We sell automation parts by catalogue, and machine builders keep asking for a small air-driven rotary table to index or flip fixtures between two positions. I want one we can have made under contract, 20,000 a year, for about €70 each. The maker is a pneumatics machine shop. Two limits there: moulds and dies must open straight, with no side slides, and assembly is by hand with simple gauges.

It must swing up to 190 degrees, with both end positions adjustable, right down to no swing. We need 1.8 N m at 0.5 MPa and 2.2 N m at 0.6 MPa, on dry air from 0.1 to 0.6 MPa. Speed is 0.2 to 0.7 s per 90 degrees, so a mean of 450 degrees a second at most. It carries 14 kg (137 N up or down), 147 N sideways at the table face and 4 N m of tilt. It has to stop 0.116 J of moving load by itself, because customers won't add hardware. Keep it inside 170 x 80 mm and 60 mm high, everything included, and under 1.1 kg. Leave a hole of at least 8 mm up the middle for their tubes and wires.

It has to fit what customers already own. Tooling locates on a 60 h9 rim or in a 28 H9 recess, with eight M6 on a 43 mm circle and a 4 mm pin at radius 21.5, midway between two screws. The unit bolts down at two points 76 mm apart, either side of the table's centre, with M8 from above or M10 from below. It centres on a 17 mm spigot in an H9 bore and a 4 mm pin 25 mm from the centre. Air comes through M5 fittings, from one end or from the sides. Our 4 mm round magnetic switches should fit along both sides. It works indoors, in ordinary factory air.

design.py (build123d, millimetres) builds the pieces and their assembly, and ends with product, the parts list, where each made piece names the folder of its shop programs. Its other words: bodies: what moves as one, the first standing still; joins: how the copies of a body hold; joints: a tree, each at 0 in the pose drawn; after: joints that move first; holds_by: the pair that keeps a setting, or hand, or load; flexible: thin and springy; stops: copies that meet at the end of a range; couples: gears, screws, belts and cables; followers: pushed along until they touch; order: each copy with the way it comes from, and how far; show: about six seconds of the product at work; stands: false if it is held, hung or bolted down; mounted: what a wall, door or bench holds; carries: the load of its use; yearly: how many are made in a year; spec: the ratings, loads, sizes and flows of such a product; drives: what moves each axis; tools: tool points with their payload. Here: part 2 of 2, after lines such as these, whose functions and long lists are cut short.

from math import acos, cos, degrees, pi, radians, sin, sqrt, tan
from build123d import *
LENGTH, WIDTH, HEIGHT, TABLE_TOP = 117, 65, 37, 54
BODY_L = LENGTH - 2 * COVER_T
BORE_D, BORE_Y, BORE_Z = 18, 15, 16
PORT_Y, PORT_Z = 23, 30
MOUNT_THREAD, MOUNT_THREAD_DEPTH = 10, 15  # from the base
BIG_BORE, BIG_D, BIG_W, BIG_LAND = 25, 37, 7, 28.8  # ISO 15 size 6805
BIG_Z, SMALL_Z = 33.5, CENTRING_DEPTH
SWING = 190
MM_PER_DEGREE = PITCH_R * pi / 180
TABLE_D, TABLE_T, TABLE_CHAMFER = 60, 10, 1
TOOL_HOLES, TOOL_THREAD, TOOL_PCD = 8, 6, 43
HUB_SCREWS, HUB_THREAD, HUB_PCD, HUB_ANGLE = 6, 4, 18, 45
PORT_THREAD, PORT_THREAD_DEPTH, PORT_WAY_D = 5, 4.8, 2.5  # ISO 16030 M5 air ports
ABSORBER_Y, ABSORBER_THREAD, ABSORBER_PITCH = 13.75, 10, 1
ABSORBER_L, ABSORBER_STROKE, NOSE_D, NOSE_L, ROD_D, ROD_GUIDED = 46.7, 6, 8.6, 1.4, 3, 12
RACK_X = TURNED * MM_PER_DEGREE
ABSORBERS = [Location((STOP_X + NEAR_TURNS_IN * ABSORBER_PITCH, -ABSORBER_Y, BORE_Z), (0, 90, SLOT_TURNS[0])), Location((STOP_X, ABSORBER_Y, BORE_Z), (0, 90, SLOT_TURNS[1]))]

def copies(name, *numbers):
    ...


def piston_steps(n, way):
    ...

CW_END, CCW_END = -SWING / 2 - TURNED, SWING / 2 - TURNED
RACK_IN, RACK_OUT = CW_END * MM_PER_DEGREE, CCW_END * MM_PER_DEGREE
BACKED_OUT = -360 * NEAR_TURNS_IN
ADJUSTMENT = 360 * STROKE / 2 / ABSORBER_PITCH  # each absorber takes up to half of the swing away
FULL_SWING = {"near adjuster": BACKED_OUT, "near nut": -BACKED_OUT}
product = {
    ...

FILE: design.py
    "joints": [
        {"name": "table", "type": "hinge", "on": "frame", "moves": "table", "at": [0, 0, BIG_Z + BIG_W / 2], "axis": [0, 0, 1], "range": [CW_END, CCW_END], "after": FULL_SWING},
        {"name": "near rack", "type": "slide", "on": "frame", "moves": "near rack", "at": [RACK_X, -BORE_Y, BORE_Z], "axis": [1, 0, 0], "range": [RACK_IN, RACK_OUT], "after": FULL_SWING},
        {"name": "far rack", "type": "slide", "on": "frame", "moves": "far rack", "at": [-RACK_X, BORE_Y, BORE_Z], "axis": [-1, 0, 0], "range": [RACK_IN, RACK_OUT], "after": FULL_SWING},
        # The adjusters' and nuts' ranges are those that set 0 to 190 degrees; all four also screw right off for service
        {"name": "near adjuster", "type": "screw", "on": "frame", "moves": "near adjuster", "at": [-LENGTH / 2, -ABSORBER_Y, BORE_Z], "axis": [1, 0, 0], "pitch": ABSORBER_PITCH,
         "range": [BACKED_OUT, BACKED_OUT + ADJUSTMENT], "after": {"near nut": -BACKED_OUT - ADJUSTMENT}, "holds_by": ["Lock nut-1", "Shock absorber-1"]},
        {"name": "far adjuster", "type": "screw", "on": "frame", "moves": "far adjuster", "at": [-LENGTH / 2, ABSORBER_Y, BORE_Z], "axis": [1, 0, 0], "pitch": ABSORBER_PITCH,
         "range": [0, ADJUSTMENT], "after": {"far nut": -ADJUSTMENT, "near rack": -RACK_X}, "holds_by": ["Lock nut-2", "Shock absorber-2"]},
        {"name": "near nut", "type": "screw", "on": "near adjuster", "moves": "near nut", "at": [-LENGTH / 2, -ABSORBER_Y, BORE_Z], "axis": [1, 0, 0], "pitch": ABSORBER_PITCH,
         "range": [-BACKED_OUT - ADJUSTMENT, -BACKED_OUT], "after": {"near adjuster": BACKED_OUT}, "holds_by": ["Lock nut-1", "Seal washer-1"]},
        {"name": "far nut", "type": "screw", "on": "far adjuster", "moves": "far nut", "at": [-LENGTH / 2, ABSORBER_Y, BORE_Z], "axis": [1, 0, 0], "pitch": ABSORBER_PITCH,
         "range": [-ADJUSTMENT, 0], "holds_by": ["Lock nut-2", "Seal washer-2"]},
        *[{"name": f"{side} rod", "type": "slide", "on": f"{side} adjuster", "moves": f"{side} rod", "at": list(place.position), "axis": [1, 0, 0], "range": [-ABSORBER_STROKE, 0]}
          for side, place in zip(("near", "far"), ABSORBERS)],
    ],
    "couples": [{"follows": "table", "drive": "near rack", "ratio": 1 / MM_PER_DEGREE, "between": ["Pinion-1", "Rack piston-1"]},
                {"follows": "far rack", "drive": "table", "ratio": MM_PER_DEGREE, "between": ["Rack piston-2", "Pinion-1"]}],
    "followers": [{"joint": f"{side} rod", "between": [f"Absorber rod-{n}", f"Rack piston-{n}"], "toward": 1} for n, side in ((1, "near"), (2, "far"))],
    "stops": [{"joint": "near rack", "at": RACK_IN, "between": ["Rack piston-1", "Shock absorber-1"]},
              {"joint": "near rack", "at": RACK_OUT, "between": ["Rack piston-2", "Shock absorber-2"]}],
    # Supply: air at 0.1 to 0.6 MPa from the host's 5/2 valve; there are no electrics. Each M5 port feeds the absorber end of its
    # own bore and, by a long passage and a crossover channel, the far end of the other, so the two pistons work the one table axis:
    # 1.8 N m at 0.5 MPa (rated), 2.2 N m at 0.6 MPa (peak), 450 degrees a second.
    "drives": [{"joint": "near rack", "by": ["Body-1", "Rack piston-1"], "rated": 225, "peak": 275, "speed": 63, "brake": False}],
    # The payload is the table's thrust rating, 137 N. A load may bring 0.116 J to a stop, which it meets at twice its mean speed:
    # its inertia is 0.0009 kg m2 at most at 0.2 s per 90 degrees, and 0.011 kg m2 at 0.7 s; more needs outside absorbers.
    "tools": [{"on": "Table-1", "at": [0, 0, TABLE_TOP], "payload_kg": 14}],
    "order": [
        {"put": ["Body-1"]},
        {"put": ["Lower bearing outer-1", "Lower bearing inner-1"], "from": [0, 0, 1], "travel": 45},
        # The pistons go in without their seals, so no lip ever crosses the gear window.
        {"group": "near piston", "steps": piston_steps(1, 1)},
        {"put": ["@near piston"], "from": [1, 0, 0], "travel": 85},  # bores, lips and teeth are greased, which is not listed
        {"group": "far piston", "steps": piston_steps(2, -1)},
        {"put": ["@far piston"], "from": [-1, 0, 0], "travel": 85},
        # Timing: in each bore a setting gauge bottoms on the body's end and holds the rack by its keyway, upright and RACK_X off the middle.
        # The pinion is gripped with its pin at PIN_ANGLE and slides down a mandrel that stands in the base's centring bore.
        {"group": "pinion", "steps": [{"put": ["Pinion-1"]},
                                      {"put": ["Upper bearing outer-1", "Upper bearing inner-1"], "from": [0, 0, 1], "travel": 20},
                                      {"put": ["Parallel pin-1"], "from": [0, 0, 1], "travel": 15}]},
        {"put": ["@pinion"], "from": [0, 0, 1], "travel": 45},
        {"put": ["Bearing retainer-1"], "from": [0, 0, 1], "travel": 20},  # its sleeve slides over the outer ring, then enters the body's register
        {"put": copies("Retainer screw", 1, 2, 3, 4), "from": [0, 0, 1], "travel": 25},  # crosswise to 0.8 N m, with threadlocker, which is not listed
        # Each seal goes in heel first from its own end of the bore, while a plunger backs the piston from the other end.
        *[{"put": copies(name, *ends), "from": [way, 0, 0], "travel": 30}
          for ends, way in (((1, 4), 1), ((2, 3), -1)) for name in ("Piston seal", "Seal retainer", "Push-on ring")],
        {"put": ["Table-1"], "from": [0, 0, 1], "travel": 20},
        {"put": copies("Table screw", *range(1, HUB_SCREWS + 1)), "from": [0, 0, 1], "travel": 30},  # to 2 N m, with threadlocker, which is not listed
        {"group": "end cover", "steps": [{"put": ["End cover-1"]},
                                         *[{"put": put, "from": [-1, 0, 0], "travel": 15} for put in (["Channel seal-1"], ["Crossover plate-1"], copies("Plate screw", 1, 2, 3), ["End gasket-1"])]]},
        {"put": ["@end cover"], "from": [1, 0, 0], "travel": 25},
        {"put": copies("Cover screw", 5, 6, 7, 8), "from": [1, 0, 0], "travel": 30},
        {"group": "port cover", "steps": [{"put": ["Port cover-1"]}, {"put": copies("Port gasket", 1, 2), "from": [1, 0, 0], "travel": 15}]},
        {"put": ["@port cover"], "from": [-1, 0, 0], "travel": 25},
        {"put": copies("Cover screw", 1, 2, 3, 4), "from": [-1, 0, 0], "travel": 30},
        *[{"put": [f"{name}-{n}"], "from": [0, way, 0], "travel": 15} for n, way in ((1, -1), (2, 1)) for name in ("Plug washer", "Side plug")],
        *[{"put": [f"{name}-{n}" for name in names], "from": [-1, 0, 0], "travel": 45}
          for names in (("Shock absorber", "Absorber rod"), ("Seal washer", "Seal washer lip"), ("Lock nut",)) for n in (1, 2)],
    ],
    "show": [
        {"move": {"near rack": RACK_OUT}, "seconds": 0.6}, {"move": {"near rack": -RACK_X}, "seconds": 0.9}, {"move": {"near rack": RACK_OUT}, "seconds": 0.9},
        {"move": FULL_SWING, "seconds": 1.2}, {"move": {"near rack": RACK_IN}, "seconds": 1.3}, {"move": {"near rack": RACK_OUT}, "seconds": 1.3},
    ],
    "carries": [{"on": ["Table-1"], "newtons": 137}],
    "stands": False,
    "mounted": ["Body-1"],
    "spec": {
        "size": [151, 70.8, TABLE_TOP],
        "grams": 990,
        "mates": [["Table-1", f"PCD {TOOL_PCD}"], ["Table-1", f"M{TOOL_THREAD}"], ["Port cover-1", f"M{PORT_THREAD}"], ["Body-1", f"M{MOUNT_THREAD}"]],
        "flows": [{"of": "air", "bar": 6, "in": [1 - LENGTH / 2, side * PORT_Y, PORT_Z], "out": [end * (BODY_L / 2 - 2), -end * side * BORE_Y, BORE_Z + 7], "bore": 2}
                  for side in (1, -1) for end in (-1, 1)],
        "work": [{"drive": "near rack", "by": "fluid", "out": "table", "travel": SWING, "newtons": 2200, "rated": 305}],
        "loads": [{"on": "Table-1", "newtons": 147, "way": [0, 1, 0], "at": [0, 0, TABLE_TOP]}, {"on": "Table-1", "newtons": 137, "way": [0, 0, 1], "at": [0, 0, TABLE_TOP]},
                  {"on": "Table-1", "newtons": 137, "way": [0, 0, -1], "at": [0, TABLE_D / 2 - TABLE_CHAMFER, TABLE_TOP]},  # 4 N m of tilt
                  {"joint": "table", "newton_metres": 2.2}, {"in": "Body-1", "bar": 6}],
    },
}
